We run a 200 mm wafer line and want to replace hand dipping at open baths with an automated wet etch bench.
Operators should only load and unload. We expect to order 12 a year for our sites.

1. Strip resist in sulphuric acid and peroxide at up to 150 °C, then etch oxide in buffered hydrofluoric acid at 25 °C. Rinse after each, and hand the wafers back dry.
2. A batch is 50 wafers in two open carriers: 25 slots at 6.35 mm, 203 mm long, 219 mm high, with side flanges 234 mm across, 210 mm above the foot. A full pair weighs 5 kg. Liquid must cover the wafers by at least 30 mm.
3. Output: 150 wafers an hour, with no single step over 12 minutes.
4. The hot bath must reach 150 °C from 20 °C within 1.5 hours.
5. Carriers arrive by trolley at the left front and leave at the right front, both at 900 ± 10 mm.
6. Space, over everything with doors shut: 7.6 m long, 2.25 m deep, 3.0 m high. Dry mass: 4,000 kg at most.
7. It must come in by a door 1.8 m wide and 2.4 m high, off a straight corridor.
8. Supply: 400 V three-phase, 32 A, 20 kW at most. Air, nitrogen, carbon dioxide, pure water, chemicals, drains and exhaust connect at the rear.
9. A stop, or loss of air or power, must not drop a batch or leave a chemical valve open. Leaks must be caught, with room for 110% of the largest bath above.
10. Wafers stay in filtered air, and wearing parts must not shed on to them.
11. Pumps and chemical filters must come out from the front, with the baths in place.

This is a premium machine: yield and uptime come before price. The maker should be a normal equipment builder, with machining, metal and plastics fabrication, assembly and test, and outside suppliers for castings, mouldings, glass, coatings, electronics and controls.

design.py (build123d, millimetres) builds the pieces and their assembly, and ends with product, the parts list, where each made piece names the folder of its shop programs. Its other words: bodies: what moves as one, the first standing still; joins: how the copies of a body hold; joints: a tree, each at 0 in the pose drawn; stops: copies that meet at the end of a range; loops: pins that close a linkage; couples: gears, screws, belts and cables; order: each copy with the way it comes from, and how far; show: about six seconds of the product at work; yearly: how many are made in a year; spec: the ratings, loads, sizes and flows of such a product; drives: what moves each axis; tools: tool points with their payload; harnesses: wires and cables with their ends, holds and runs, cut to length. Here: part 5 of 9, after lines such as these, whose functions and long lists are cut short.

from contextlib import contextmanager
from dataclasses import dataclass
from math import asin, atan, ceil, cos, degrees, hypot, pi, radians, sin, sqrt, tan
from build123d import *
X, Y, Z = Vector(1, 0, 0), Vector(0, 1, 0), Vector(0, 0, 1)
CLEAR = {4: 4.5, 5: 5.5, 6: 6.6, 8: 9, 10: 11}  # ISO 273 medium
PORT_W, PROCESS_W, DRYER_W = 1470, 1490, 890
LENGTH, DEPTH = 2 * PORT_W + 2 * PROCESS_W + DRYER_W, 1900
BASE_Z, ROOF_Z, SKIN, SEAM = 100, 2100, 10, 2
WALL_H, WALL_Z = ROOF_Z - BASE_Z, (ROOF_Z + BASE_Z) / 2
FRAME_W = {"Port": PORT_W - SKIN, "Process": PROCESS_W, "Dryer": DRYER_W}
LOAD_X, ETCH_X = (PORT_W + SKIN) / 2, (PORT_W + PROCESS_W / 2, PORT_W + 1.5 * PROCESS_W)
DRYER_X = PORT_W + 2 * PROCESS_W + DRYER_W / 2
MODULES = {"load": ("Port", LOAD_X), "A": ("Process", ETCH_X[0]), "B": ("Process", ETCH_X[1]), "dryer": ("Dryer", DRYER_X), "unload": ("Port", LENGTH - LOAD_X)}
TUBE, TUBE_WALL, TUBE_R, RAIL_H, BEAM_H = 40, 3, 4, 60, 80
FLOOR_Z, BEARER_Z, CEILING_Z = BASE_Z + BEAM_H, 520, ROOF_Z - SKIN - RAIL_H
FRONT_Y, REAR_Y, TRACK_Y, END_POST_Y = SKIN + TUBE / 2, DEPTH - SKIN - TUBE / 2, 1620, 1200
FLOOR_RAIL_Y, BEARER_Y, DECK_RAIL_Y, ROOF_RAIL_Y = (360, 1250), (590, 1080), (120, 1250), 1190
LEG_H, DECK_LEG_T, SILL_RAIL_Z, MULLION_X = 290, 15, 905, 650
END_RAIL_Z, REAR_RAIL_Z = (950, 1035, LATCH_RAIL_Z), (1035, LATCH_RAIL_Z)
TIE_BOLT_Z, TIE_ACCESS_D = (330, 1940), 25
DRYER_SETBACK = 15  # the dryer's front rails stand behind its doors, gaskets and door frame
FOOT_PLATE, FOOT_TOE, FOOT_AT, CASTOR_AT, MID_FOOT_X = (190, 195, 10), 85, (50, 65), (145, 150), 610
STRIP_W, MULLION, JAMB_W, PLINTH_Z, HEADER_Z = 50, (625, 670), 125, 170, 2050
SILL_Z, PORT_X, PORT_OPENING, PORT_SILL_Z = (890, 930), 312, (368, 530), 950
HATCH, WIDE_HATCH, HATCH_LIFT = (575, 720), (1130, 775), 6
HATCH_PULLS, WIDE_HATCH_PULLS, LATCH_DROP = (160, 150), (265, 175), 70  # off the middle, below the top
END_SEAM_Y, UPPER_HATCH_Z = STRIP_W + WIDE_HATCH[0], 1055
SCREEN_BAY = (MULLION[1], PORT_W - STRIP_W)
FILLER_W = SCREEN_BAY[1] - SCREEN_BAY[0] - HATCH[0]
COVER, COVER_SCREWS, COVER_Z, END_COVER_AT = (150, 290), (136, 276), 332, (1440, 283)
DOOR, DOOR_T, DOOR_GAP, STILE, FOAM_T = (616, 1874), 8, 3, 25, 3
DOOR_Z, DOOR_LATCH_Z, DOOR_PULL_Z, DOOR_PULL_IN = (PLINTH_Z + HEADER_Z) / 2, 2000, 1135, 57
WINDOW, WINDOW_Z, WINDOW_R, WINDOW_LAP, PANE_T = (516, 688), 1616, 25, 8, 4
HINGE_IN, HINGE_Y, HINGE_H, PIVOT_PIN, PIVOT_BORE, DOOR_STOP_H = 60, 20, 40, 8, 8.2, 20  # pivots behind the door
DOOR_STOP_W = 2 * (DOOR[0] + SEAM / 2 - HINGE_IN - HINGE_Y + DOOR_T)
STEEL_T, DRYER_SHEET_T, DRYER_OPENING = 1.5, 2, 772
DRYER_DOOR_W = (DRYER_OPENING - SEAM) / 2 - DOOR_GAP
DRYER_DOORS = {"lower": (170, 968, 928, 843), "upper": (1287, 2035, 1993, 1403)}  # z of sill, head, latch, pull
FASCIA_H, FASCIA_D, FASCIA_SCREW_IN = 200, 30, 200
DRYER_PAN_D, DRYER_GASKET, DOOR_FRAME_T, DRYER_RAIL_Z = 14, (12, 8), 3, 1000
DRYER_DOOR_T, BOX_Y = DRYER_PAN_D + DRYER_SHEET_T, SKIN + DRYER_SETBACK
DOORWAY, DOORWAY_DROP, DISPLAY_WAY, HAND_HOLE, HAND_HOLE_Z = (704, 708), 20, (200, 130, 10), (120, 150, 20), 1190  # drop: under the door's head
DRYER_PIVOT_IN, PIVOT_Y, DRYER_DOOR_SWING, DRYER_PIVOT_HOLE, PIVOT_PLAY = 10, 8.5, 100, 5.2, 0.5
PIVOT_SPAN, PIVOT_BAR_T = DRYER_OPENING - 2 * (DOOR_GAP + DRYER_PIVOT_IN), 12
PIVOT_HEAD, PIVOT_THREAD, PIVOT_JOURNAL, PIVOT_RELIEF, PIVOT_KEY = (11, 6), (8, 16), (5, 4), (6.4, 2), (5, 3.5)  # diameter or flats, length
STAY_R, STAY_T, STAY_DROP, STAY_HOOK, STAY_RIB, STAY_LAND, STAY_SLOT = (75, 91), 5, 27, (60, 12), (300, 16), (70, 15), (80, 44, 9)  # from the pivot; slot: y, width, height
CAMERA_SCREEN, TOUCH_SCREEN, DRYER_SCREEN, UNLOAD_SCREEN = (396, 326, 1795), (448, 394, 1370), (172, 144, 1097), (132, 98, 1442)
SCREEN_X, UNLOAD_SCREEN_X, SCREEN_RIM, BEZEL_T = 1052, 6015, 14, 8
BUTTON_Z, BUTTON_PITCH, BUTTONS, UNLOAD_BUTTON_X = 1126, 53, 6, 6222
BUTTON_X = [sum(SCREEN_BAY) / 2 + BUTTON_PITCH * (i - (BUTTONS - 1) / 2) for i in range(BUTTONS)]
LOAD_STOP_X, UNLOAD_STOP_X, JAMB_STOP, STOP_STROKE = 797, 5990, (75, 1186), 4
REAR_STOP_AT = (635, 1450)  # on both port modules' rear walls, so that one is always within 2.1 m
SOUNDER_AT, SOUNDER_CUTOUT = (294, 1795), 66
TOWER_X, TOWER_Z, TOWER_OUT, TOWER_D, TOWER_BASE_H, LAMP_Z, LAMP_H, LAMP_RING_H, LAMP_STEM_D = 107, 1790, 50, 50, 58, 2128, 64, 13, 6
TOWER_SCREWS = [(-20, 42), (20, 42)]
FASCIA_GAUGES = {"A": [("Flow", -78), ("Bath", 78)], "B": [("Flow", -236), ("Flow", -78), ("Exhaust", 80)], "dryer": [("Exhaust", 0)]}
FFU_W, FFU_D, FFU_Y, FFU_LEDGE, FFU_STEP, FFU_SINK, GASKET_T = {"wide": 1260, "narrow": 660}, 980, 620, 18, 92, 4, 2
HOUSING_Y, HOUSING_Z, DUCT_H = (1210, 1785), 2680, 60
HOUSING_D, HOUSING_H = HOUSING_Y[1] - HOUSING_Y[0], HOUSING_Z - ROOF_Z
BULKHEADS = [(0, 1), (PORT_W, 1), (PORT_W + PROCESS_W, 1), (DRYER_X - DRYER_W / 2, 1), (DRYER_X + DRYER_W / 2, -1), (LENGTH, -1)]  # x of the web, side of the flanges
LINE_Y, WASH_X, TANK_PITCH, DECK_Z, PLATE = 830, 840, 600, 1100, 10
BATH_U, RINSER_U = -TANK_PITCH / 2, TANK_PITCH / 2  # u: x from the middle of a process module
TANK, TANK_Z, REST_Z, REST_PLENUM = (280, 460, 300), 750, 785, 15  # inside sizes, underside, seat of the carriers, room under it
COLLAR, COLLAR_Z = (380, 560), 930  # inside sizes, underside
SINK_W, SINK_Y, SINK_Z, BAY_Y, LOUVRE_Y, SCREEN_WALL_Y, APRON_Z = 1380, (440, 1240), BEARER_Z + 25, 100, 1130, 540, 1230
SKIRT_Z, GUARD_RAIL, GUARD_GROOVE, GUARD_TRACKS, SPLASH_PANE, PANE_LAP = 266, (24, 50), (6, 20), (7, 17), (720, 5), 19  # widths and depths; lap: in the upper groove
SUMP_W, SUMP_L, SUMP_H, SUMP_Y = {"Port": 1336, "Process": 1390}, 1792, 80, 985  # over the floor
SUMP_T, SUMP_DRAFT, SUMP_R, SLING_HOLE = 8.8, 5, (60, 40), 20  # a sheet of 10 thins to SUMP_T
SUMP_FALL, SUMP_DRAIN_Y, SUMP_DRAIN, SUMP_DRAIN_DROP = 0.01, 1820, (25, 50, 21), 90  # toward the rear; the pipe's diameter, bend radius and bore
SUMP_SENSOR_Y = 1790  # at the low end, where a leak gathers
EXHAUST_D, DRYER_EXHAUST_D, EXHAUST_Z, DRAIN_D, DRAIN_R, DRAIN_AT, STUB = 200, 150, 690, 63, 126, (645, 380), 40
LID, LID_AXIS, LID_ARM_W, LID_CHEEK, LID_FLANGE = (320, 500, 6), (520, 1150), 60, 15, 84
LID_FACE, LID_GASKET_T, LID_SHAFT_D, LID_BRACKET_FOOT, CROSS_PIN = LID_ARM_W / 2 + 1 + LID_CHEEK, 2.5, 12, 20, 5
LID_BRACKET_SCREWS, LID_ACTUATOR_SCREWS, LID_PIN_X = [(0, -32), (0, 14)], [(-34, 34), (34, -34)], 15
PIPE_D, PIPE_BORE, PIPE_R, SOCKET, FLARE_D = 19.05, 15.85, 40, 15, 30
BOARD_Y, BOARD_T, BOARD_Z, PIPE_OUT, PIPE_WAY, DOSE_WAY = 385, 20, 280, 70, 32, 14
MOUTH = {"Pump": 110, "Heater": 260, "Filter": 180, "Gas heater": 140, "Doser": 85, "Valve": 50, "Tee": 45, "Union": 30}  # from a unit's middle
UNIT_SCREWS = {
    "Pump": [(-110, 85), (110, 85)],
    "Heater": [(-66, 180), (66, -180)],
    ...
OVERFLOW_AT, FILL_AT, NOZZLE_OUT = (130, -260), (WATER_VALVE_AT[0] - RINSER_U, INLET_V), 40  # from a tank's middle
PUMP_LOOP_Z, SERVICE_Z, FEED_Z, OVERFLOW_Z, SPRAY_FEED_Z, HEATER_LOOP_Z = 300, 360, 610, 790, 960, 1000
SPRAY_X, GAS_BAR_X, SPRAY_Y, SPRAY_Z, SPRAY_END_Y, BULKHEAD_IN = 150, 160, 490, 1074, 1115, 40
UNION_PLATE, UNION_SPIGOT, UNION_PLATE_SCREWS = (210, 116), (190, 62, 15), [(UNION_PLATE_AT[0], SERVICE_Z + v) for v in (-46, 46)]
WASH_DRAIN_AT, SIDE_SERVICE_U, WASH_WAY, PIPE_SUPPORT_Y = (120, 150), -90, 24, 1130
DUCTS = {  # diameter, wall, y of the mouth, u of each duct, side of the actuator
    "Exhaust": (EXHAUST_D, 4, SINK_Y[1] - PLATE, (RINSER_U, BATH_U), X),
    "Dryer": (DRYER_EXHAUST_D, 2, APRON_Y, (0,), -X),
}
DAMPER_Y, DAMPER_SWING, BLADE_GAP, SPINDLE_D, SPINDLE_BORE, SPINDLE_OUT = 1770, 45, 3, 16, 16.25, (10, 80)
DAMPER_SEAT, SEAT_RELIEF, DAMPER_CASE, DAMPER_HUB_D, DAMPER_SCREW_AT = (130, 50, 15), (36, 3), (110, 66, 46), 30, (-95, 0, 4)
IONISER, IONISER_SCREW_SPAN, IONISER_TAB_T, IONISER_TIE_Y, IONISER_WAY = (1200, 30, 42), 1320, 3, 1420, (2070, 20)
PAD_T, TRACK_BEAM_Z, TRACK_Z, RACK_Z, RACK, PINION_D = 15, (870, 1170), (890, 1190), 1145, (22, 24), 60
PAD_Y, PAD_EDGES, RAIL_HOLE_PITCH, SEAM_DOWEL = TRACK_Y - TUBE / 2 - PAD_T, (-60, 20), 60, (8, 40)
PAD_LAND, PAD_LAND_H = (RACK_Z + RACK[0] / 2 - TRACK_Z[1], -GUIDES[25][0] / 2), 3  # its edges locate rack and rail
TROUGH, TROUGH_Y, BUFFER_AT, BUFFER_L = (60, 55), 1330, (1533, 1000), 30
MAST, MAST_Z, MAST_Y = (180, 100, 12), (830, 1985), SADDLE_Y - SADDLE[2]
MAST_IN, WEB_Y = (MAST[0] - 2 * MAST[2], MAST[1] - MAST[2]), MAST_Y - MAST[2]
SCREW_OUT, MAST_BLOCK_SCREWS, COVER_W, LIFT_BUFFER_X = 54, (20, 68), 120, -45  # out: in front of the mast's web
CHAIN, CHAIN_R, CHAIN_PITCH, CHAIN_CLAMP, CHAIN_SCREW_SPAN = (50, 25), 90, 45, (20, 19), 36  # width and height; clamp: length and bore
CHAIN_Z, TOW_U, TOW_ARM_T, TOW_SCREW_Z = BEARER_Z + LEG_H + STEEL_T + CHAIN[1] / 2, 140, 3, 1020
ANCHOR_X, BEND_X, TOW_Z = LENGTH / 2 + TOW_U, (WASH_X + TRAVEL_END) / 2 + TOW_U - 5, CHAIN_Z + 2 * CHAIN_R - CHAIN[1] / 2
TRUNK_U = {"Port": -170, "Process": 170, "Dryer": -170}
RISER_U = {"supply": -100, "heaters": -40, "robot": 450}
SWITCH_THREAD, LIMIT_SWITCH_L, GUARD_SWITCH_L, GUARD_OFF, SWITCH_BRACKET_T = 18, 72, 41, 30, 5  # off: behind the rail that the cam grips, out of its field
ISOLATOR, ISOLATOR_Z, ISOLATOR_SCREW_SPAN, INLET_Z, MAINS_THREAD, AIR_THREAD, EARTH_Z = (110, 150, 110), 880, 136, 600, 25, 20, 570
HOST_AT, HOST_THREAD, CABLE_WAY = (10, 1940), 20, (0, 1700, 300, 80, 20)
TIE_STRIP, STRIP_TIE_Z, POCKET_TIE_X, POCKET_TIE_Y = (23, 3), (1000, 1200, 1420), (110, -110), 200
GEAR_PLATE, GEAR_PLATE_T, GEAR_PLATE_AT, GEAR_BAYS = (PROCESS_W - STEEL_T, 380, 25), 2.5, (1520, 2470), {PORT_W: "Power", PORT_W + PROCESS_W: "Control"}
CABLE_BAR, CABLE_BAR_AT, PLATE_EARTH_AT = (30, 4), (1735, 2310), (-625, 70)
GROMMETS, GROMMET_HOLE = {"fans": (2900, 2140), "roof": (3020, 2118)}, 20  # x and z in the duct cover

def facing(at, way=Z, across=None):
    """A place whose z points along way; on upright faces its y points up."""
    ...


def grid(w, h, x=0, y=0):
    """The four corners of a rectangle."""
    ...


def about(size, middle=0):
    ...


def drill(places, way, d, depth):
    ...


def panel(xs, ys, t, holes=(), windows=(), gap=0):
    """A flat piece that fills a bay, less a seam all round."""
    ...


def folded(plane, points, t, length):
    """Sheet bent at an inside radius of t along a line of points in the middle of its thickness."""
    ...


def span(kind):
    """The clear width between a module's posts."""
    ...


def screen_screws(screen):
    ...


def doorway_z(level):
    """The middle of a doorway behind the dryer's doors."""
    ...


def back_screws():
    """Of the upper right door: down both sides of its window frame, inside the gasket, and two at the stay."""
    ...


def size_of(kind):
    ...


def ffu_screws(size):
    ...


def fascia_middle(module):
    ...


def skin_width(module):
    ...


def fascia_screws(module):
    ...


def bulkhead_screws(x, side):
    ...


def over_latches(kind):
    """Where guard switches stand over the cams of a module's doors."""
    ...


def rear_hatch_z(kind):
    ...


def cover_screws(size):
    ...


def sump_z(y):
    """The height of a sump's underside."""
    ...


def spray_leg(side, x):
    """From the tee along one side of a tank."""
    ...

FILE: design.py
def make_tow_arm():
    """Its web is screwed to the mast's side, and the chain's clamp stands on its tongue; z = 0 is its underside."""
    t, web, front = TOW_ARM_T, MAST[0] / 2, MAST_Y - MAST[1]
    with BuildPart() as arm:
        folded(Plane.XZ.offset(-front - MAST_IN[1] / 2), [(web + t / 2, 45), (web + t / 2, t / 2), (TOW_U + 15, t / 2)], t, MAST_IN[1])
        add(panel((web + 15, TOW_U + 15), (TROUGH_Y - 28, front), t, [(TOW_U, y, CLEAR[5]) for y in about(CHAIN_SCREW_SPAN, TROUGH_Y)]))
        drill([(web, WEB_Y - out, TOW_SCREW_Z - TOW_Z + t) for out in MAST_BLOCK_SCREWS], X, CLEAR[6], t)
    return arm.part


# ================================================================ where each copy goes, in the order of assembly

PLACES, BODIES, JOINS, ORDER = {}, {"frame": []}, [], []
JOINTS, STOPS, LOOPS, COUPLES, DRIVES = [], [], [], [], []
BENCH = [ORDER]  # the list of steps being written: the machine's, or that of a group built aside


def arrival(way):
    """How a step's pieces come in: one move, or several, each from their place outward."""
    if isinstance(way, list):
        return {"path": [list(move) for move in way]}
    return {"from": list(way.normalized()), "travel": round(way.length, 1)} if way is not None else {}


def place(piece, at, body=None, **joins):
    """One more copy of a piece, joined to the copies named; gives its name."""
    PLACES.setdefault(piece, []).append(at)
    name = f"{piece}-{len(PLACES[piece])}"
    if body:
        BODIES.setdefault(body, []).append(name)
    for kind, others in joins.items():
        JOINS.extend([name, other, kind] for other in ([others] if isinstance(others, str) else others))
    return name


def place_of(copy):
    piece, _, number = copy.rpartition("-")
    return PLACES[piece][int(number) - 1]


def step(names, way=None):
    BENCH[-1].append({"put": list(names), **arrival(way if BENCH[-1] else None)})
    return names


def turned_in(at, axis, angle):
    """What was put last arrives turned by this angle, and is then swung to its place."""
    BENCH[-1][-1]["turn"] = {"at": list(at), "axis": list(axis), "angle": angle}


def put(piece, at, way=None, body=None, **joins):
    return step([place(piece, at, body, **joins)], way)[0]


def put_all(piece, places, way, body=None, **joins):
    return step([place(piece, at, body, **joins) for at in places], way)


def screws(piece, points, way, body=None, reach=()):
    """Screws whose heads bear at the points and look along way; reach: further moves to the open."""
    draw = way * (float(piece.rpartition("x")[2]) + 2)
    return put_all(piece, [facing(at, way) for at in points], [draw, *reach] if reach else draw, body)


@contextmanager
def group(name, way):
    """What is put inside is built aside, then brought in as one."""
    BENCH.append([])
    yield
    steps = BENCH.pop()
    BENCH[-1] += [{"group": name, "steps": steps}, {"put": [f"@{name}"], **arrival(way if BENCH[-1] else None)}]


def spot(at, x=0, y=0, z=0):
    """A point of a placed piece, in the machine."""
    return (at * Pos(x, y, z)).position


def normal(at):
    return Vector(*(round(v, 6) for v in spot(at, z=1) - at.position))


def joint(name, kind, at, axis, limits=None, on="frame", **more):
    """A joint and the body that it moves share their name."""
    JOINTS.append({"name": name, "type": kind, "on": on, "moves": name, "at": list(at), "axis": list(axis), **({"range": list(limits)} if limits else {}), **more})


def stop(name, at, *between):
    STOPS.append({"joint": name, "at": at, "between": list(between)})


def drive(name, by, rated, peak, speed, **more):
    DRIVES.append({"joint": name, "by": list(by), "rated": rated, "peak": peak, "speed": speed, **more})


def end_x(module, x):
    """x of the load module, or of its mirror image at the unload end."""
    return x if module == "load" else LENGTH - x


# ---------------------------------------------------------------- frames

FRAMES = {}  # by module: the names of the members that other pieces are fixed to
GUARDS = {}  # the guard switches under the roof, and those of each module's lower doors or end hatch, and of its rear hatch
WET_MODULES, SUMP_TILT = ("load", "A", "B"), Rot(X=-degrees(atan(SUMP_FALL)))


def weld_frame(module):
    """MAG fillet welds, in a jig."""
    kind, x = MODULES[module]
    left, ends = x - span(kind) / 2, about(FRAME_W[kind] - TUBE, x)
    outer = {"load": 0, "unload": 1}.get(module)
    front = FRONT_Y + (DRYER_SETBACK if kind == "Dryer" else 0)
    frame = FRAMES[module] = {}

    def lengthwise(section, y, z, way, to):
        return put(f"{kind} {section}", facing((left, y, z), X), way, weld=to)

    def upright(piece, u, y, z, way, to):
        return put(piece, Pos(u, y, z) * Rot(Z=180 * (u < x)), way, weld=to)

    base = [put("Base cross", facing((ends[0], SKIN, BASE_Z + BEAM_H / 2), Y))]
    beams = [lengthwise("rail", front, BASE_Z + RAIL_H / 2, Z * 100, base) if kind == "Process" else lengthwise("beam", front, BASE_Z + BEAM_H / 2, Z * 100, base)]
    if module in WET_MODULES:  # two members lie to the sump's fall, and a low one passes under its end
        for y, section, high in zip(FLOOR_RAIL_Y, ("beam", "rail"), (BEAM_H, RAIL_H)):
            beams.append(put(f"{kind} {section}", Pos(left, y, sump_z(y)) * SUMP_TILT * facing((0, 0, -high / 2), X), Z * 100, weld=base))
        beams.append(lengthwise("rail", REAR_Y, BASE_Z + RAIL_H / 2, Z * 100, base))
    else:
        beams += [lengthwise("beam", y, BASE_Z + BEAM_H / 2, Z * 100, base) for y in (*FLOOR_RAIL_Y * (kind == "Dryer"), REAR_Y)]
    base.append(put("Base cross", facing((ends[1], SKIN, BASE_Z + BEAM_H / 2), Y), X * 100, weld=beams))
    posts = {y: [upright("Post" if y == REAR_Y or i == outer else "Joint post", ends[i], y, FLOOR_Z, Z * 100, base[i]) for i in (0, 1)] for y in (FRONT_Y, TRACK_Y, REAR_Y)}
    mids = [put("Mid cross", facing((ends[i], SKIN + TUBE, BEARER_Z - RAIL_H / 2), Y), X * (200 * i - 100), weld=[posts[FRONT_Y][i], posts[TRACK_Y][i]]) for i in (0, 1)]
    tops = [put("Top cross", facing((ends[i], SKIN, CEILING_Z + RAIL_H / 2), Y), Z * 100, weld=[pair[i] for pair in posts.values()]) for i in (0, 1)]
    frame.update(base=base, beams=beams, posts=posts, mids=mids, tops=tops)
    if kind == "Dryer":
        weld_dryer_box()
    if kind == "Process":
        head = put("Door head rail", facing((left, front, HEADER_Z + TUBE / 2), X), Z * 100, weld=tops)
    else:
        head = lengthwise("rail", front, CEILING_Z + RAIL_H / 2, Z * 100, tops)
    frame["roof rails"] = [head] + [lengthwise("rail", y, CEILING_Z + RAIL_H / 2, Z * 100, tops) for y in (ROOF_RAIL_Y, REAR_Y)]
    if module not in ("dryer", "unload"):
        frame["bearers"] = [lengthwise("rail" if kind == "Port" else "bearer", y, BEARER_Z - RAIL_H / 2, Z * 100, mids) for y in BEARER_Y]
    frame["rear rails"] = [lengthwise("rail", REAR_Y, z, Y * 100, posts[REAR_Y]) for z in (REAR_RAIL_Z[0] + rear_hatch_z(kind) - UPPER_HATCH_Z, REAR_RAIL_Z[1])]
    over_cam = facing((x, REAR_Y - TUBE / 2 - GUARD_OFF, REAR_RAIL_Z[1] + RAIL_H / 2), Z, -Y)
    frame["rear seat"] = put("Switch bracket", over_cam, Z * 50, weld=frame["rear rails"][1])
    if kind == "Dryer":
        frame["latch rail"] = lengthwise("rail", front, DRYER_RAIL_Z, -Y * 100, posts[FRONT_Y])
        frame["switch seats"] = put_all("Switch bracket", [facing((x + u, y, DRYER_RAIL_Z + RAIL_H / 2), Z, Y) for u, y in over_latches(kind)], Z * 50, weld=frame["latch rail"])
        weld_dryer_front()
    if kind == "Port":
        mullion = frame["mullion"] = upright("Post", end_x(module, MULLION_X), FRONT_Y, FLOOR_Z, -Y * 100, [beams[0], frame["roof rails"][0]])
        way = X if module == "load" else -X
        frame["sills"] = [
            put(piece, facing((end_x(module, start), FRONT_Y, SILL_RAIL_Z), way), -Y * 100, weld=[mullion, posts[FRONT_Y][i]])
            for piece, start, i in (("Port sill rail", SKIN + TUBE, outer), ("Screen sill rail", MULLION_X + TUBE / 2, 1 - outer))
        ]
        post = frame["end post"] = upright("End post", ends[outer], END_POST_Y, BEARER_Z, -way * 100, [mids[outer], tops[outer]])
        frame["end rails"] = put_all("End rail", [facing((ends[outer], SKIN + TUBE, z), Y) for z in END_RAIL_Z], -way * 100, weld=[post, posts[FRONT_Y][outer]])
        seat = facing((end_x(module, SKIN + TUBE + GUARD_OFF), STRIP_W + WIDE_HATCH[0] / 2, END_RAIL_Z[2] + RAIL_H / 2), Z, way)
        frame["switch seats"] = put_all("Switch bracket", [seat], Z * 50, weld=frame["end rails"][2])
        put("Tie strip", facing((end_x(module, MULLION_X) - TIE_STRIP[1] / 2, SKIN + TUBE, 0), X), Y * 50, weld=mullion)
    if kind == "Process":
        frame["sockets"] = put_all("Pivot socket", [Pos(hinge_x(x, side), HINGE_Y, BASE_Z + RAIL_H) for side in (-1, 1)], -Y * 50, weld=beams[0])
    weld_supports(module)
    corners = [(x + side * FRAME_W[kind] / 2, -side, [base[side > 0]]) for side in (-1, 1)]
    if kind == "Port":
        corners.append((end_x(module, MID_FOOT_X), 1 - 2 * outer, []))
    frame["foot plates"] = []
    for edge, inward, crosses in corners:
        for y, back, beam in ((SKIN, 1, beams[0]), (DEPTH - SKIN, -1, beams[-1]))[: 1 + len(crosses)]:
            up = inward * back
            frame["foot plates"].append(facing((edge, y, BASE_Z - FOOT_PLATE[2] * (up > 0)), Z * up, X * inward))
            put("Foot plate", frame["foot plates"][-1], -Z * 50, weld=[beam, *crosses])


def hinge_x(middle, side):
    return middle + side * (DOOR[0] + SEAM / 2 - HINGE_IN)


def set_up_frames():
    for module, (kind, x) in MODULES.items():
        with group(f"{module} frame", X * 300):
            weld_frame(module)
            for z, seat in zip(TRACK_Z, FRAMES[module]["pads"] if module != "unload" else ()):
                put("Dowel 8x40", facing((x + (FRAME_W[kind] - SEAM_DOWEL[1]) / 2, PAD_Y + (PAD_T - PAD_LAND_H) / 2, z + sum(PAD_LAND) / 2), X), X * 30, press=seat)
            plates = FRAMES[module]["foot plates"]
            put_all("Foot", [Pos(spot(at, *FOOT_AT).X, spot(at, *FOOT_AT).Y, 0) for at in plates], -Z * 60)
            for at in plates:
                under = Pos(spot(at, *CASTOR_AT).X, spot(at, *CASTOR_AT).Y, BASE_Z - FOOT_PLATE[2])
                step([place(piece, under) for piece in (["Castor fork", "Castor wheel"] if at.position.Y < DEPTH / 2 else ["Rear castor"])], -Z * 40)


def bolt_modules():
    """The last seam's screws point the other way, into the dryer, whose front nuts are welded in."""
    seams = [(x + FRAME_W[kind] / 2, -X if kind == "Dryer" else X) for kind, x in list(MODULES.values())[:-1]]
    for x, way in seams:
        for y in (FRONT_Y, TRACK_Y):
            screws("Screw M10x20", [(x - way.X * TUBE_WALL, y, z) for z in TIE_BOLT_Z], -way, reach=[-way * 80])
            if y == TRACK_Y or abs(x - DRYER_X) > DRYER_W:
                put_all("Nut M10", [facing((x + way.X * TUBE_WALL, y, z), way) for z in TIE_BOLT_Z], way * 60)


# ---------------------------------------------------------------- skin


def on_front(x=0, z=0, y=SKIN):
    return facing((x, y, z), -Y)


def fit_screen(piece, x, screen):
    at = on_front(x, screen[2], 0)
    case = place(piece, at)
    step([case, place(f"{piece} glass", at, glue=case)], -Y * 100)
    screws("Screw M5x16", [spot(at, u, v, -SKIN) for u, v in screen_screws(screen)], Y)


def fit_button(x, colour, face):
    put(f"{colour} button", on_front(x, BUTTON_Z, 0), -Y * 60, snap=face)


def fit_stop_button(name, at, size):
    inward = -normal(at)
    switch, mushroom = step([place(f"{size} stop switch", at), place("Stop mushroom", at, name)], -inward * 100)
    put("Ring nut", facing(at.position + inward * SKIN, inward), inward * 50)
    joint(name, "slide", at.position, inward, (0, STOP_STROKE), holds_by=[switch, mushroom])
    stop(name, STOP_STROKE, mushroom, switch)


def fit_signal_tower():
    at, x, y = on_front(TOWER_X, TOWER_Z, 0), TOWER_X, -TOWER_OUT
    tower = [place("Tower bracket", at)]
    for i, colour in enumerate(("Green", "Amber", "Red")):
        tower.append(place(f"{colour} lamp", Pos(x, y, LAMP_Z + i * (LAMP_H + LAMP_RING_H))))
    step(tower, -Y * 50)
    screws("Screw M5x16", [spot(at, u, v, 5) for u, v in TOWER_SCREWS], -Y)


def clad_port_module(module):
    frame, load = FRAMES[module], module == "load"
    outer, out = (0, -X) if load else (1, X)
    beam, head, posts = frame["beams"][0], frame["roof rails"][0], frame["posts"]
    for x, post in (((STRIP_W - SEAM / 2) / 2, posts[FRONT_Y][outer]), (PORT_W - (STRIP_W + SEAM / 2) / 2, posts[FRONT_Y][1 - outer])):
        put("Corner strip", on_front(end_x(module, x), WALL_Z), -Y * 50, glue=post)
    put("Mullion strip", on_front(end_x(module, sum(MULLION) / 2), WALL_Z), -Y * 50, glue=frame["mullion"])
    port_bay, screen_bay = end_x(module, STRIP_W + HATCH[0] / 2), end_x(module, sum(SCREEN_BAY) / 2)
    for piece, x, member in (("Port plinth", port_bay, beam), ("Port sill", port_bay, frame["sills"][0]), ("Port header", port_bay, head), ("Screen plinth", screen_bay, beam), ("Screen header", screen_bay, head)):
        put(piece, on_front(x), -Y * 50, glue=member)
    with group(f"{module} screen panel", -Y * 150):
        face = put("Control panel" if load else "Unload panel", on_front(), glue=[frame["sills"][1], head])
        fit_stop_button(f"{module} stop", on_front(LOAD_STOP_X if load else UNLOAD_STOP_X, BUTTON_Z, 0), "Small")
        if load:
            fit_screen("Camera monitor", SCREEN_X, CAMERA_SCREEN)
            fit_screen("Touch screen", SCREEN_X, TOUCH_SCREEN)
            for i, x in enumerate(BUTTON_X):
                fit_button(x, "Red" if i == 1 else "White", face)
        else:
            put("Unload display", on_front(UNLOAD_SCREEN_X, UNLOAD_SCREEN[2], 0), -Y * 100, snap=face)
    with group(f"{module} port panel", -Y * 150):
        face = put("Load port panel" if load else "Unload port panel", on_front(), glue=[frame["sills"][0], head])
        if load:
            put("Sounder", on_front(*SOUNDER_AT, 0), -Y * 60, snap=face)
            fit_signal_tower()
        else:
            fit_button(UNLOAD_BUTTON_X, "White", face)
    filler = end_x(module, SCREEN_BAY[0] + FILLER_W / 2)
    put("Filler panel", on_front(filler), -Y * 50, glue=[beam, frame["sills"][1]])
    wall, middle = end_x(module, SKIN), STRIP_W + WIDE_HATCH[0] / 2
    put("End strip", facing((wall, (SKIN + STRIP_W) / 2, WALL_Z), out), out * 50, glue=posts[FRONT_Y][outer])
    put("End panel", facing((0 if load else wall, 0, 0), X), out * 50, glue=[frame["end post"], posts[TRACK_Y][outer], posts[REAR_Y][outer]])
    for piece, members in (("End plinth", frame["base"][outer]), ("End band", frame["end rails"][:2]), ("End header", [frame["end rails"][2], frame["tops"][outer]])):
        put(piece, facing((wall, middle, 0), out), out * 50, glue=members)
    for at in (on_front(filler, COVER_Z, 0), facing((end_x(module, 0), *END_COVER_AT), out)):
        put("Access cover", at, normal(at) * 30)
        screws("Button screw M4x12", [spot(at, u, v, 3) for u, v in grid(*COVER_SCREWS)], normal(at))


def clad_process_module(module):
    frame, x = FRAMES[module], MODULES[module][1]
    left, right = about(PROCESS_W, x)
    with group(f"jamb {module}", -Y * 100):
        put("Stop jamb", on_front(left), glue=frame["posts"][FRONT_Y][0])
        fit_stop_button(f"stop {module}", on_front(left + JAMB_STOP[0], JAMB_STOP[1], 0), "Large")
    put("Plain jamb", on_front(right), -Y * 50, glue=frame["posts"][FRONT_Y][1])
    put("Door plinth", on_front(x), -Y * 50, glue=frame["beams"][0])
    put("Door header", on_front(x), -Y * 50, glue=frame["roof rails"][0])


def fit_latch(kind, cam, name, at, face, on=None, reach=()):
    """The cam's spindle goes in from behind, by the moves in reach, and the housing snaps in over it from outside."""
    out = normal(at)
    cam = put(f"{cam} cam", at, [-out * (6 + (DRYER_DOOR_T if kind == "Dryer" else SKIN)), *(reach or [-out * 76])], name)
    if kind == "Dryer":
        turned_in(at.position, out, 90)
    housing = put(f"{kind} latch", at, out * 80, on, snap=face)
    joint(name, "hinge", at.position, out, (0, 90), on or "frame", holds_by=[housing, cam])


def hang_tall_doors(module):
    frame, middle = FRAMES[module], MODULES[module][1]
    foot, head = about(DOOR[1], DOOR_Z)
    seats = ((BASE_Z + RAIL_H, X, frame["beams"][0]), (HEADER_Z, -X, frame["roof rails"][0]))
    bars = [put("Door stop", facing((middle - way.X * DOOR_STOP_W / 2, FRONT_Y, z), way, Y), -Y * 50, glue=rail) for z, way, rail in seats]
    for z, bar in zip((foot, head - 7), bars):
        put("Door gasket", on_front(middle, z), -Y * 30, glue=bar)
    for side, hand in ((-1, "left"), (1, "right")):
        name, x, axis = f"door {module} {hand}", middle + side * (DOOR[0] + SEAM) / 2, hinge_x(middle, side)
        with group(name, -Y * 100):
            door = put(f"{hand.title()} door", on_front(x, 0, DOOR_T), None, name)
            blocks = put_all("Pivot block", [facing((axis, HINGE_Y, z), Z, -X * side) for z in (foot, head - HINGE_H)], Y * 30, name, weld=door)
            put_all("Door stile", [on_front(u, DOOR_Z, DOOR_T + STILE) for u in about(DOOR[0] - STILE - 2 * DOOR_GAP, x)], Y * 30, name, weld=door)
            put("Window", on_front(x, WINDOW_Z, DOOR_T), Y * 40, name, glue=door)
            put("Pull", on_front(x - side * (DOOR[0] / 2 - DOOR_PULL_IN), DOOR_PULL_Z, 0) * Rot(Z=90), -Y * 40, name, glue=door)
        put("Dowel 8x40", Pos(axis, HINGE_Y, BASE_Z + RAIL_H), [Z * 60, Y * 45], press=frame["sockets"][side > 0])
        put("Dowel 8x70", facing((axis, HINGE_Y, HEADER_Z + TUBE), -Z), Z * 100, press=frame["roof rails"][0])
        joint(name, "hinge", (axis, HINGE_Y, foot), Z * side, (0, 90), after={f"{name} latch": 90}, holds_by="hand")
        stop(name, 90, blocks[1], bars[1])
        fit_latch("Door", "Flag", f"{name} latch", on_front(x, DOOR_LATCH_Z, 0), door, name)


def pivot_seats(level):
    """Where the heads of a dryer door's pivot screws bear, and the way they look."""
    sill, head, *_ = DRYER_DOORS[level]
    return (sill + DOOR_GAP - PIVOT_THREAD[1], -Z), (head - DOOR_GAP + PIVOT_PLAY + PIVOT_THREAD[1], Z)


def weld_dryer_front():
    """The welds carry the doors, and earth the front."""
    frame, posts = FRAMES["dryer"], FRAMES["dryer"]["posts"][FRONT_Y]
    members = [frame["beams"][0], frame["latch rail"], frame["roof rails"][0], frame["tray"], *frame["sides"], *posts]
    plate = frame["door frame"] = put("Dryer door frame", on_front(DRYER_X, 0, BOX_Y), -Y * 50, weld=members)
    seats = [Pos(DRYER_X, 0, z - PIVOT_BAR_T * (way.Z > 0)) for level in DRYER_DOORS for z, way in pivot_seats(level)]
    bars = put_all("Pivot bar", seats, -Y * 50, weld=plate)
    stiles = [put("Dryer stile", on_front(x, WALL_Z), -Y * 30, weld=post) for x, post in zip(about(DRYER_W - TUBE, DRYER_X), posts)]
    put("Dryer front", facing((DRYER_X, 0, 0), Y), -Y * 50, weld=[*bars, *stiles])


def hang_dryer_door(level, side, hand):
    """Gives what its latch needs."""
    sill, head, latch, pull = DRYER_DOORS[level]
    name, x, axis = f"dryer door {level} {hand}", DRYER_X + side * (DRYER_DOOR_W + SEAM) / 2, Vector(DRYER_X + side * PIVOT_SPAN / 2, PIVOT_Y, 0)

    def layer(front, back):
        """A right door's flat piece, between two depths; turned over, it serves the left door."""
        return facing((x, front if side > 0 else back, 0), Y * side)

    with group(name, [-X * side * 35, -Y * 150]):
        door = put(f"Dryer {level} {hand} door", facing((x, 0, 0), Y), None, name)
        put("Steel pull", on_front(x - side * (DRYER_DOOR_W / 2 - DOOR_PULL_IN), pull, 0) * Rot(Z=90), -Y * 40, name, weld=door)
        if level == "upper":
            put("Window frame", layer(DRYER_SHEET_T, DRYER_PAN_D), Y * 30, name, weld=door)
            with group(f"{name} window", Y * 30):
                middle = layer(DRYER_DOOR_T / 2, DRYER_DOOR_T / 2)
                put("Dryer pane", middle, None, name)
                BENCH[-1].append({"put": [place("Glazing channel", middle, name)], "in_place": "wound"})
        with group(f"{name} back", Y * 30):
            back = put(f"{level.title()} door back", layer(DRYER_PAN_D, DRYER_DOOR_T), None, name, weld=[door] * (level == "lower"))
            stay = put("Door stay", facing(axis + Z * (head - STAY_DROP + STAY_T * (side > 0)), -Z * side, -X * side), Y * 30, name, weld=back)
        if level == "upper":
            screws("Button screw M4x12", [(x - side * u, DRYER_DOOR_T, z) for u, z in back_screws()], Y, name)
        if side < 0:
            put("Meeting seal", facing((DRYER_X - SEAM / 2, DRYER_DOOR_T / 2 + DRYER_SHEET_T, doorway_z(level)), X), X * 20, name, glue=door)
    turned_in(axis, Z * side, 90)
    for z, way in pivot_seats(level):
        outward = [-X * side * 150, -Z * 100] if z < FLOOR_Z else [-X * side * 50, Z * (HAND_HOLE_Z - z), Y * 100] if z < CEILING_Z else [Z * 80]
        put("Pivot screw", facing(axis + Z * z, way), [way * 22, *outward])
    joint(name, "hinge", axis + Z * sill, Z * side, (0, DRYER_DOOR_SWING), after={f"{name} latch": 90}, holds_by="hand")
    stop(name, DRYER_DOOR_SWING, stay, FRAMES["dryer"]["door frame"])
    through_display = [Y * 60, X * (DRYER_X - x), Z * (DRYER_SCREEN[2] - 22 - latch), -Y * 300]
    return f"{name} latch", on_front(x, latch, 0), door, name, through_display if level == "lower" else ()


def clad_dryer():
    put_all("Dryer gasket", [on_front(DRYER_X, doorway_z(level), BOX_Y - DOOR_FRAME_T) for level in DRYER_DOORS], -Y * 50, glue=FRAMES["dryer"]["door frame"])
    for latch in [hang_dryer_door(level, side, hand) for level in DRYER_DOORS for side, hand in ((-1, "left"), (1, "right"))]:
        fit_latch("Dryer", "Dryer", *latch)
    put("Dryer display", on_front(DRYER_X, DRYER_SCREEN[2], 0), -Y * 100, snap="Dryer front-1")


def hang_hatch(name, at, wide, rail, reach=(), cam="Latch"):
    """at: the middle of the opening's foot, on the frame's face."""
    (_, h), pulls, out = WIDE_HATCH if wide else HATCH, WIDE_HATCH_PULLS if wide else HATCH_PULLS, normal(at)
    with group(name, [Z * (HATCH_LIFT - 1), out * 100]):
        cover = put("Wide hatch" if wide else "Hatch", at)
        put("Hatch hook", at * Pos(0, FLOOR_Z - PLINTH_Z), -out * 30, weld=cover, rests=rail)
        put_all("Pull", [at * Pos(x, h - pulls[1], SKIN) for x in (-pulls[0], pulls[0])], out * 40, glue=cover)
    fit_latch("Hatch", cam, f"{name} latch", at * Pos(0, h - LATCH_DROP, SKIN), cover, reach=reach)


def hang_port_hatches(module):
    frame, out = FRAMES[module], -X if module == "load" else X
    for name, x in (("port", STRIP_W + HATCH[0] / 2), ("inner", SCREEN_BAY[1] - HATCH[0] / 2)):
        hang_hatch(f"{module} {name} hatch", on_front(end_x(module, x), PLINTH_Z), False, frame["beams"][0], [-Z * 200, Y * 250])
    lower, upper = (facing((end_x(module, SKIN), STRIP_W + WIDE_HATCH[0] / 2, z), out) for z in (PLINTH_Z, UPPER_HATCH_Z))
    hang_hatch(f"{module} lower end hatch", lower, True, frame["base"][module != "load"], [-Z * 250, -out * 60, Y * 850])
    hang_hatch(f"{module} upper end hatch", upper, True, frame["end rails"][1], [-out * 130, Z * 500], "Flag")


def close_rear():
    def wall(piece, module):
        put(f"{piece} rear wall", on_front(MODULES[module][1], 0, DEPTH), Y * 100, glue=FRAMES[module]["posts"][REAR_Y])

    for module in ("load", "unload"):
        with group(f"{module} rear wall", Y * 100):
            wall(module.title(), module)
            fit_stop_button(f"{module} rear stop", facing(in_chase(module, *REAR_STOP_AT, DEPTH), Y), "Large")
    with group("mains rear wall", Y * 100):
        wall("Mains", "A")
        at = on_front(ETCH_X[0], 0, DEPTH - SKIN)
        put("Union plate", at, -Y * 30)
        screws("Screw M5x20", [spot(at, u, z, PLATE) for u, z in UNION_PLATE_SCREWS], -Y)
    wall("Process", "B")
    wall("Dryer", "dryer")
    for x, z, line, union in SERVICES:
        put(union, facing((x, DEPTH, z), Y), Y * 80, clamp=line)
    put("Host socket", facing(in_chase("B", *HOST_AT, DEPTH), Y), Y * 50)
    for piece, x in zip(("Mains gland", "Air inlet"), ETCH_X):
        put(piece, facing((x + RISER_U["supply"], DEPTH, INLET_Z), Y), Y * 50)
    at = facing((ETCH_X[0] + RISER_U["supply"], DEPTH, ISOLATOR_Z), Y)
    isolator = step([place("Main isolator", at), place("Isolator knob", at, "isolator")], Y * 130)
    screws("Screw M5x16", [spot(at, u, 0, 4) for u in about(ISOLATOR_SCREW_SPAN)], Y)
    joint("isolator", "hinge", at.position, Y, (0, 90), holds_by=isolator)


def close_up():
    """The rear hatches and covers go on once the wiring is in."""
    for module, (kind, x) in MODULES.items():
        hang_hatch(f"{module} rear hatch", facing((x, DEPTH - SKIN, rear_hatch_z(kind)), Y), kind != "Dryer", FRAMES[module]["rear rails"][0], cam="Flag")
    for module, (kind, _) in MODULES.items():
        at = facing((fascia_middle(module), HOUSING_Y[1], ROOF_Z + HOUSING_H / 2), Y)
        put(f"{size_of(kind).title()} housing cover", at, Y * 150)
        screws("Tapping screw 4.2x9.5", [spot(at, u, v, STEEL_T) for u, v in cover_screws(size_of(kind))], Y)


def close_roof():
    for module, (kind, x) in MODULES.items():
        frame, size = FRAMES[module], size_of(kind)
        at = facing((x, 0, ROOF_Z), -Z, -X) if module == "unload" else Pos(x, 0, ROOF_Z - SKIN)
        with group(f"roof {module}", Z * 100):
            roof_sheet = put(f"{kind} roof", at, glue=frame["tops"] + frame["roof rails"])
            put(f"{size.title()} filter gasket", Pos(x, FFU_Y, ROOF_Z), Z * 50, glue=roof_sheet)
            if kind == "Process":
                put("Cable way guard", Pos(x, CABLE_WAY[1], ROOF_Z), Z * 50, glue=roof_sheet)
            if kind == "Port":  # over the dry wafers
                put("Ioniser", Pos(x, LINE_Y, ROOF_Z - SKIN), -Z * 50)
                screws("Button screw M5x10", [(u, LINE_Y, ROOF_Z - SKIN - IONISER_TAB_T) for u in about(IONISER_SCREW_SPAN, x)], -Z)
        for u, y in over_latches(kind):
            GUARDS.setdefault("doors", []).append(put("Guard switch", Pos(x + u, y, ROOF_Z), Z * 60))


def fit_fan_filters():
    for kind, x in MODULES.values():
        put(f"{size_of(kind).title()} fan filter", Pos(x, FFU_Y, ROOF_Z + GASKET_T), Z * 250)
        screws("Screw M5x100", [(x + u, FFU_Y + v, ROOF_Z + GASKET_T + FFU_STEP - FFU_SINK) for u, v in ffu_screws(size_of(kind))], Z)


def fit_fascias():
    for module, piece in zip(MODULES, ("Port fascia", "Fascia A", "Fascia B", "Dryer fascia", "Port fascia")):
        x = fascia_middle(module)
        fascia = put(piece, facing((x, 0, ROOF_Z + FASCIA_H / 2), Y), Z * 300)
        screws("Button screw M5x10", [(*at, ROOF_Z + STEEL_T) for at in fascia_screws(module)], Z, reach=[Y * 40])
        for kind, u in FASCIA_GAUGES.get(module, []):
            put(f"{kind} gauge", on_front(x + u, ROOF_Z + FASCIA_H / 2, 0), -Y * 80, snap=fascia)


def weld_housing():
    """MAG stitch welds, dressed flush outside."""
    bulkheads, plate = [], ()
    for x, side in BULKHEADS:
        at = facing((x, sum(HOUSING_Y) / 2, ROOF_Z + (HOUSING_H - STEEL_T) / 2), X * side)
        bulkheads.append(put("Housing end" if x in (0, LENGTH) else "Housing bulkhead", at, Z * 100, weld=plate))
        between = [("Gear plate", facing(gear_plate_middle(x), -Y)), ("Cable bar", facing((gear_plate_middle(x)[0], *CABLE_BAR_AT), -Y))] if x in GEAR_BAYS else []
        plate = [put(piece, on, X * 60, weld=bulkheads[-1]) for piece, on in between]
    front, last = put("Housing front", on_front(0, ROOF_Z, HOUSING_Y[0] + STEEL_T), -Y * 20, weld=bulkheads), []
    for module, (kind, _) in MODULES.items():
        under = [name for name, (x, side) in zip(bulkheads, BULKHEADS) if abs(x + side - fascia_middle(module)) < skin_width(module) / 2]
        last = [put(f"{kind} hood", Pos(fascia_middle(module), HOUSING_Y[0], ROOF_Z), Z * 650, weld=[front, *under, *last])]
    put("Cable duct cover", on_front(0, 0, HOUSING_Y[0] + STEEL_T), -Y * 20, weld=bulkheads)


def fit_housing():
    with group("roof housing", Z * 250):
        weld_housing()
    for x, side in BULKHEADS:
        screws("Button screw M6x10", [(*at, ROOF_Z + STEEL_T) for at in bulkhead_screws(x, side)], Z, reach=[X * side * 120, Z * 90, Y * 600])
    put_all("Duct grommet", [facing((x, HOUSING_Y[0], z), Y) for x, z in GROMMETS.values()], [-Y * 30, Z * 300], press="Cable duct cover-1")


# ---------------------------------------------------------------- supports that are welded into the frames


def weld_supports(module):
    kind, x = MODULES[module]
    frame, left = FRAMES[module], x - span(kind) / 2
    beams = [put(f"{kind} beam", facing((left, TRACK_Y, z), X), -Y * 100, weld=frame["posts"][TRACK_Y]) for z in TRACK_BEAM_Z]
    frame["pads"] = [put(f"{kind} pad", on_front(x, z, PAD_Y + PAD_T), -Y * 50, weld=beam) for z, beam in zip(TRACK_Z, beams)]

    def legs(piece, width, y):
        return [put(piece, Pos(end, y, BEARER_Z), Z * 50, weld=mid) for end, mid in zip(about(span(kind) + width, x), frame["mids"])]

    put(f"{kind} trough", Pos(x, TROUGH_Y, BEARER_Z + LEG_H), Z * 50, weld=legs("Leg", TUBE, TROUGH_Y))
    if kind == "Port":
        top, inward = BEARER_Z + LEG_H, X if module == "load" else -X
        rails = frame["deck rails"] = [put("Port rail", facing((left, y, top - RAIL_H / 2), X), Z * 100, weld=legs("Deck leg", DECK_LEG_T, y)) for y in DECK_RAIL_Y]
        put("Slide bed", Pos(end_x(module, PORT_X), 0, top - 20), Z * 50, weld=rails)
        put("Buffer block", facing((end_x(module, SKIN + TUBE - 30), *BUFFER_AT), inward, Y), -Y * 50, weld=frame["posts"][TRACK_Y][module != "load"])


# ---------------------------------------------------------------- wet modules

SERVICES = []  # x, z, name and union of each pipe that ends in the rear wall


def facing_pair(middle, inside, way):
    """The places of two walls with that clear width between them."""
    return [facing(Vector(middle) + side * way * inside / 2, way * side) for side in (-1, 1)]


def fit_sump(module):
    kind, x = MODULES[module]
    at = Pos(x, SUMP_Y, sump_z(SUMP_Y)) * SUMP_TILT
    with group(f"sump {module}", [Z * 20, Y * 1900]):
        tray = put("Sump" if kind == "Process" else "Wash sump", at, glue=FRAMES[module]["beams"][1:3])
        put("Pipe support", on_front(x, 0, PIPE_SUPPORT_Y), Z * 100, weld=tray)
        if module == "A":
            put("Wall bush", facing((x + BATH_U, PIPE_SUPPORT_Y - PLATE, SERVICE_Z), Y), -Y * 30)
        fit_leak_sensor(at * Pos(TRUNK_U[kind], SUMP_SENSOR_Y - SUMP_Y, SUMP_T), tray)
    put("Sump drain", at, -normal(at) * 50, weld=tray)


def fit_leak_sensor(at, floor):
    put("Leak sensor", at, Z * 100, glue=floor)

def fit_nozzle(piece, x, y, z, floor):
    """A stub welded into a floor whose underside is at z."""
    return put(piece, Pos(x, y, z - NOZZLE_OUT), -Z * 20, weld=floor)


def fit_union(nozzle, way=-Z * 20):
    return put("Union", place_of(nozzle) * Pos(Z=SOCKET - MOUTH["Union"]), way, clamp=nozzle)


def fit_spray_loop(name, x, wall):
    at = Pos(x, SPRAY_Y, SPRAY_Z)
    with group(f"{name} sprays", Z * 50):
        tee = put("Tee", at)
        JOINS.append([lay_pipe("Spray loop", at, tee), wall, "snap"])
    return tee


def fit_spray_bars():
    at = Pos(DRYER_X, SPRAY_Y, SPRAY_Z)
    with group("dryer sprays", -Y * 660):
        tee = put("Tee", at)
        bars = {side: put("Spray bar", at * Rot(Y=90 - 90 * side), X * side * 30, clamp=tee) for side in (-1, 1)}
    for side, bar in bars.items():
        put("Spray plug", facing(spot(at, *spray_leg(side, GAS_BAR_X)[-1]), Y), [Y * 20, Z * 200], weld=bar)
    return tee


def weld_tank(kind, x, seat):
    """An inner tank with its overflow collar; gives both floors, and a plastic collar's wall or a quartz collar's rear strip."""
    floor = put(f"{kind} floor", Pos(x, LINE_Y, TANK_Z), rests=seat)
    foot, at, middle = (x, LINE_Y, TANK_Z + PLATE), Pos(x, LINE_Y, COLLAR_Z), (x, LINE_Y, 0)
    if kind != "Quartz":
        weir = put(f"{kind} weir", Pos(foot), Z * 50, weld=floor)
        gutter = put(f"{kind} collar floor", at, Z * 150, weld=weir)
        return floor, gutter, put(f"{kind} collar", Pos(middle), Z * 150, weld=gutter)
    sides = [put("Quartz side", on, normal(on) * 50, weld=floor) for on in facing_pair(foot, TANK[0], X)]
    ends = [put("Quartz end", on, normal(on) * 50, weld=[floor, *sides]) for on in facing_pair(foot, TANK[1], Y)]
    strips = [put("Quartz side strip", at * Rot(Z=turn), Z * 150, weld=wall) for turn, wall in zip((180, 0), sides)]
    front = put("Quartz collar floor", at, -Y * 50, weld=[ends[0], *strips])
    rear = put("Quartz collar floor", at * Rot(Z=180), Y * 50, weld=[ends[1], *strips])
    sides = [put("Quartz collar side", on, normal(on) * 50, weld=strip) for on, strip in zip(facing_pair(middle, COLLAR[0], X), strips)]
    for piece, on, strip in zip(("end", "back"), facing_pair(middle, COLLAR[1], Y), (front, rear)):
        put(f"Quartz collar {piece}", on, normal(on) * 50, weld=[strip, *sides])
    return floor, front, rear


def hang_unit(unit, piece, x, z, screw="Screw M6x25", turn=0):
    at = on_front(x, z, BOARD_Y) * Rot(Z=turn)
    name = put(piece, at, -Y * 50)
    screws(screw, [spot(at, u, v, 8) for u, v in UNIT_SCREWS[unit]], -Y)
    return name


def lay_pipe(piece, at, *fittings, service=None, union="Bulkhead union"):
    """PFA tube is led through its holes and gripped by the flare nuts; service: x at which it ends in the rear wall."""
    name = place(piece, at, clamp=fittings)
    BENCH[-1].append({"put": [name], "in_place": "threaded"})
    if service is not None:
        SERVICES.append((service, SERVICE_Z, name, union))
    return name


def fit_lid(name, x):
    at = Pos(x, *LID_AXIS)
    flange = facing(spot(at, LID_FACE), X)
    put("Lid bracket", at, Z * 50)
    screws("Screw M5x30", [(x + u, LID_AXIS[0] + v, DECK_Z + LID_BRACKET_FOOT) for u, v in LID_BRACKET_SCREWS], Z)
    with group(name, Z * 150):
        lid = put("Lid", Pos(x, LINE_Y, DECK_Z + GASKET_T), None, name)
        arm = put("Lid arm", at, Z * 30, name, weld=lid)
    actuator = step([place("Lid actuator", flange), place("Lid actuator shaft", flange, name)], X * 60)
    screws("Screw M6x20", [spot(flange, u, v, 8) for u, v in LID_ACTUATOR_SCREWS], X, reach=[X * 100])
    put("Dowel 5x36", at * Pos(LID_PIN_X, 0, -18), Z * 50, name, press=arm)
    put("Dowel 12x40", facing(spot(at, -LID_FACE), X), -X * 50, name, press=arm)
    joint(name, "hinge", at.position, X, (0, 90))
    drive(name, actuator, 10, 13, 45)


def fit_exhaust(module, name, wall):
    """The ducts are welded into a wall with their blades on one spindle; the actuator holds the suction that the module's sensor reads."""
    (d, _, mouth, places, side), x, damper = DUCTS[name], MODULES[module][1], f"damper {module}"
    axis, tilt = facing((x + places[0], DAMPER_Y, EXHAUST_Z), side), Y.rotate(Axis.X, DAMPER_SWING)
    first, *others = [facing((x + u, mouth, EXHAUST_Z), Y, Z) for u in places]
    seat = axis * Pos(Z=sqrt(d**2 - SEAT_RELIEF[0] ** 2) / 2)
    with group(f"exhaust {module}", Y * 750):
        put(f"{name} damper seat", seat, side * 30, weld=put(f"{name} duct", first, weld=wall))
        spindle = put(f"{name} damper spindle", axis, -side * 300, damper)
        for at in others:
            put(f"{name} duct", at, -side * 250, weld=wall)
        put_all(f"{name} damper blade", [facing(Vector(x + u, DAMPER_Y, EXHAUST_Z) + tilt * SPINDLE_D / 2, tilt) for u in places], Y * 300, damper, weld=spindle)
    at = seat * Pos(Z=DAMPER_SEAT[2])
    actuator = step([place("Damper actuator", at), place("Damper hub", at, damper, clamp=spindle)], [side * 80, Y * 300])
    screws("Screw M5x16", [spot(at, *DAMPER_SCREW_AT)], side, reach=[side * 60, Z * 80, Y * 300])
    joint(damper, "hinge", axis.position, X, about(2 * DAMPER_SWING))
    drive(damper, actuator, 5, 6, 6)


def fit_splash_panes(module, sides):
    x, (w, t) = MODULES[module][1], SPLASH_PANE
    with group(f"splash guard {module}", -Y * 200):
        put("Guard rail", Pos(x, BAY_Y, SKIRT_Z) * Rot(Y=180), weld=sides)
        for way, hand, y, walls in zip((X, -X), ("left", "right"), GUARD_TRACKS[::-1], (sides, sides[::-1])):
            name, at = f"splash pane {module} {hand}", on_front(x - way.X * (SINK_W - w) / 2, SKIRT_Z + GUARD_RAIL[1] - GUARD_GROOVE[1], BAY_Y + y + t / 2)
            pane = put("Splash pane", at, Z * 50, name)
            joint(name, "slide", at.position, way, (0, SINK_W - w), holds_by="hand")
            for limit, wall in zip((0, SINK_W - w), walls):
                stop(name, limit, pane, wall)
        put("Guard rail", Pos(x, BAY_Y, DECK_Z - PLATE), Z * 50, weld=sides)
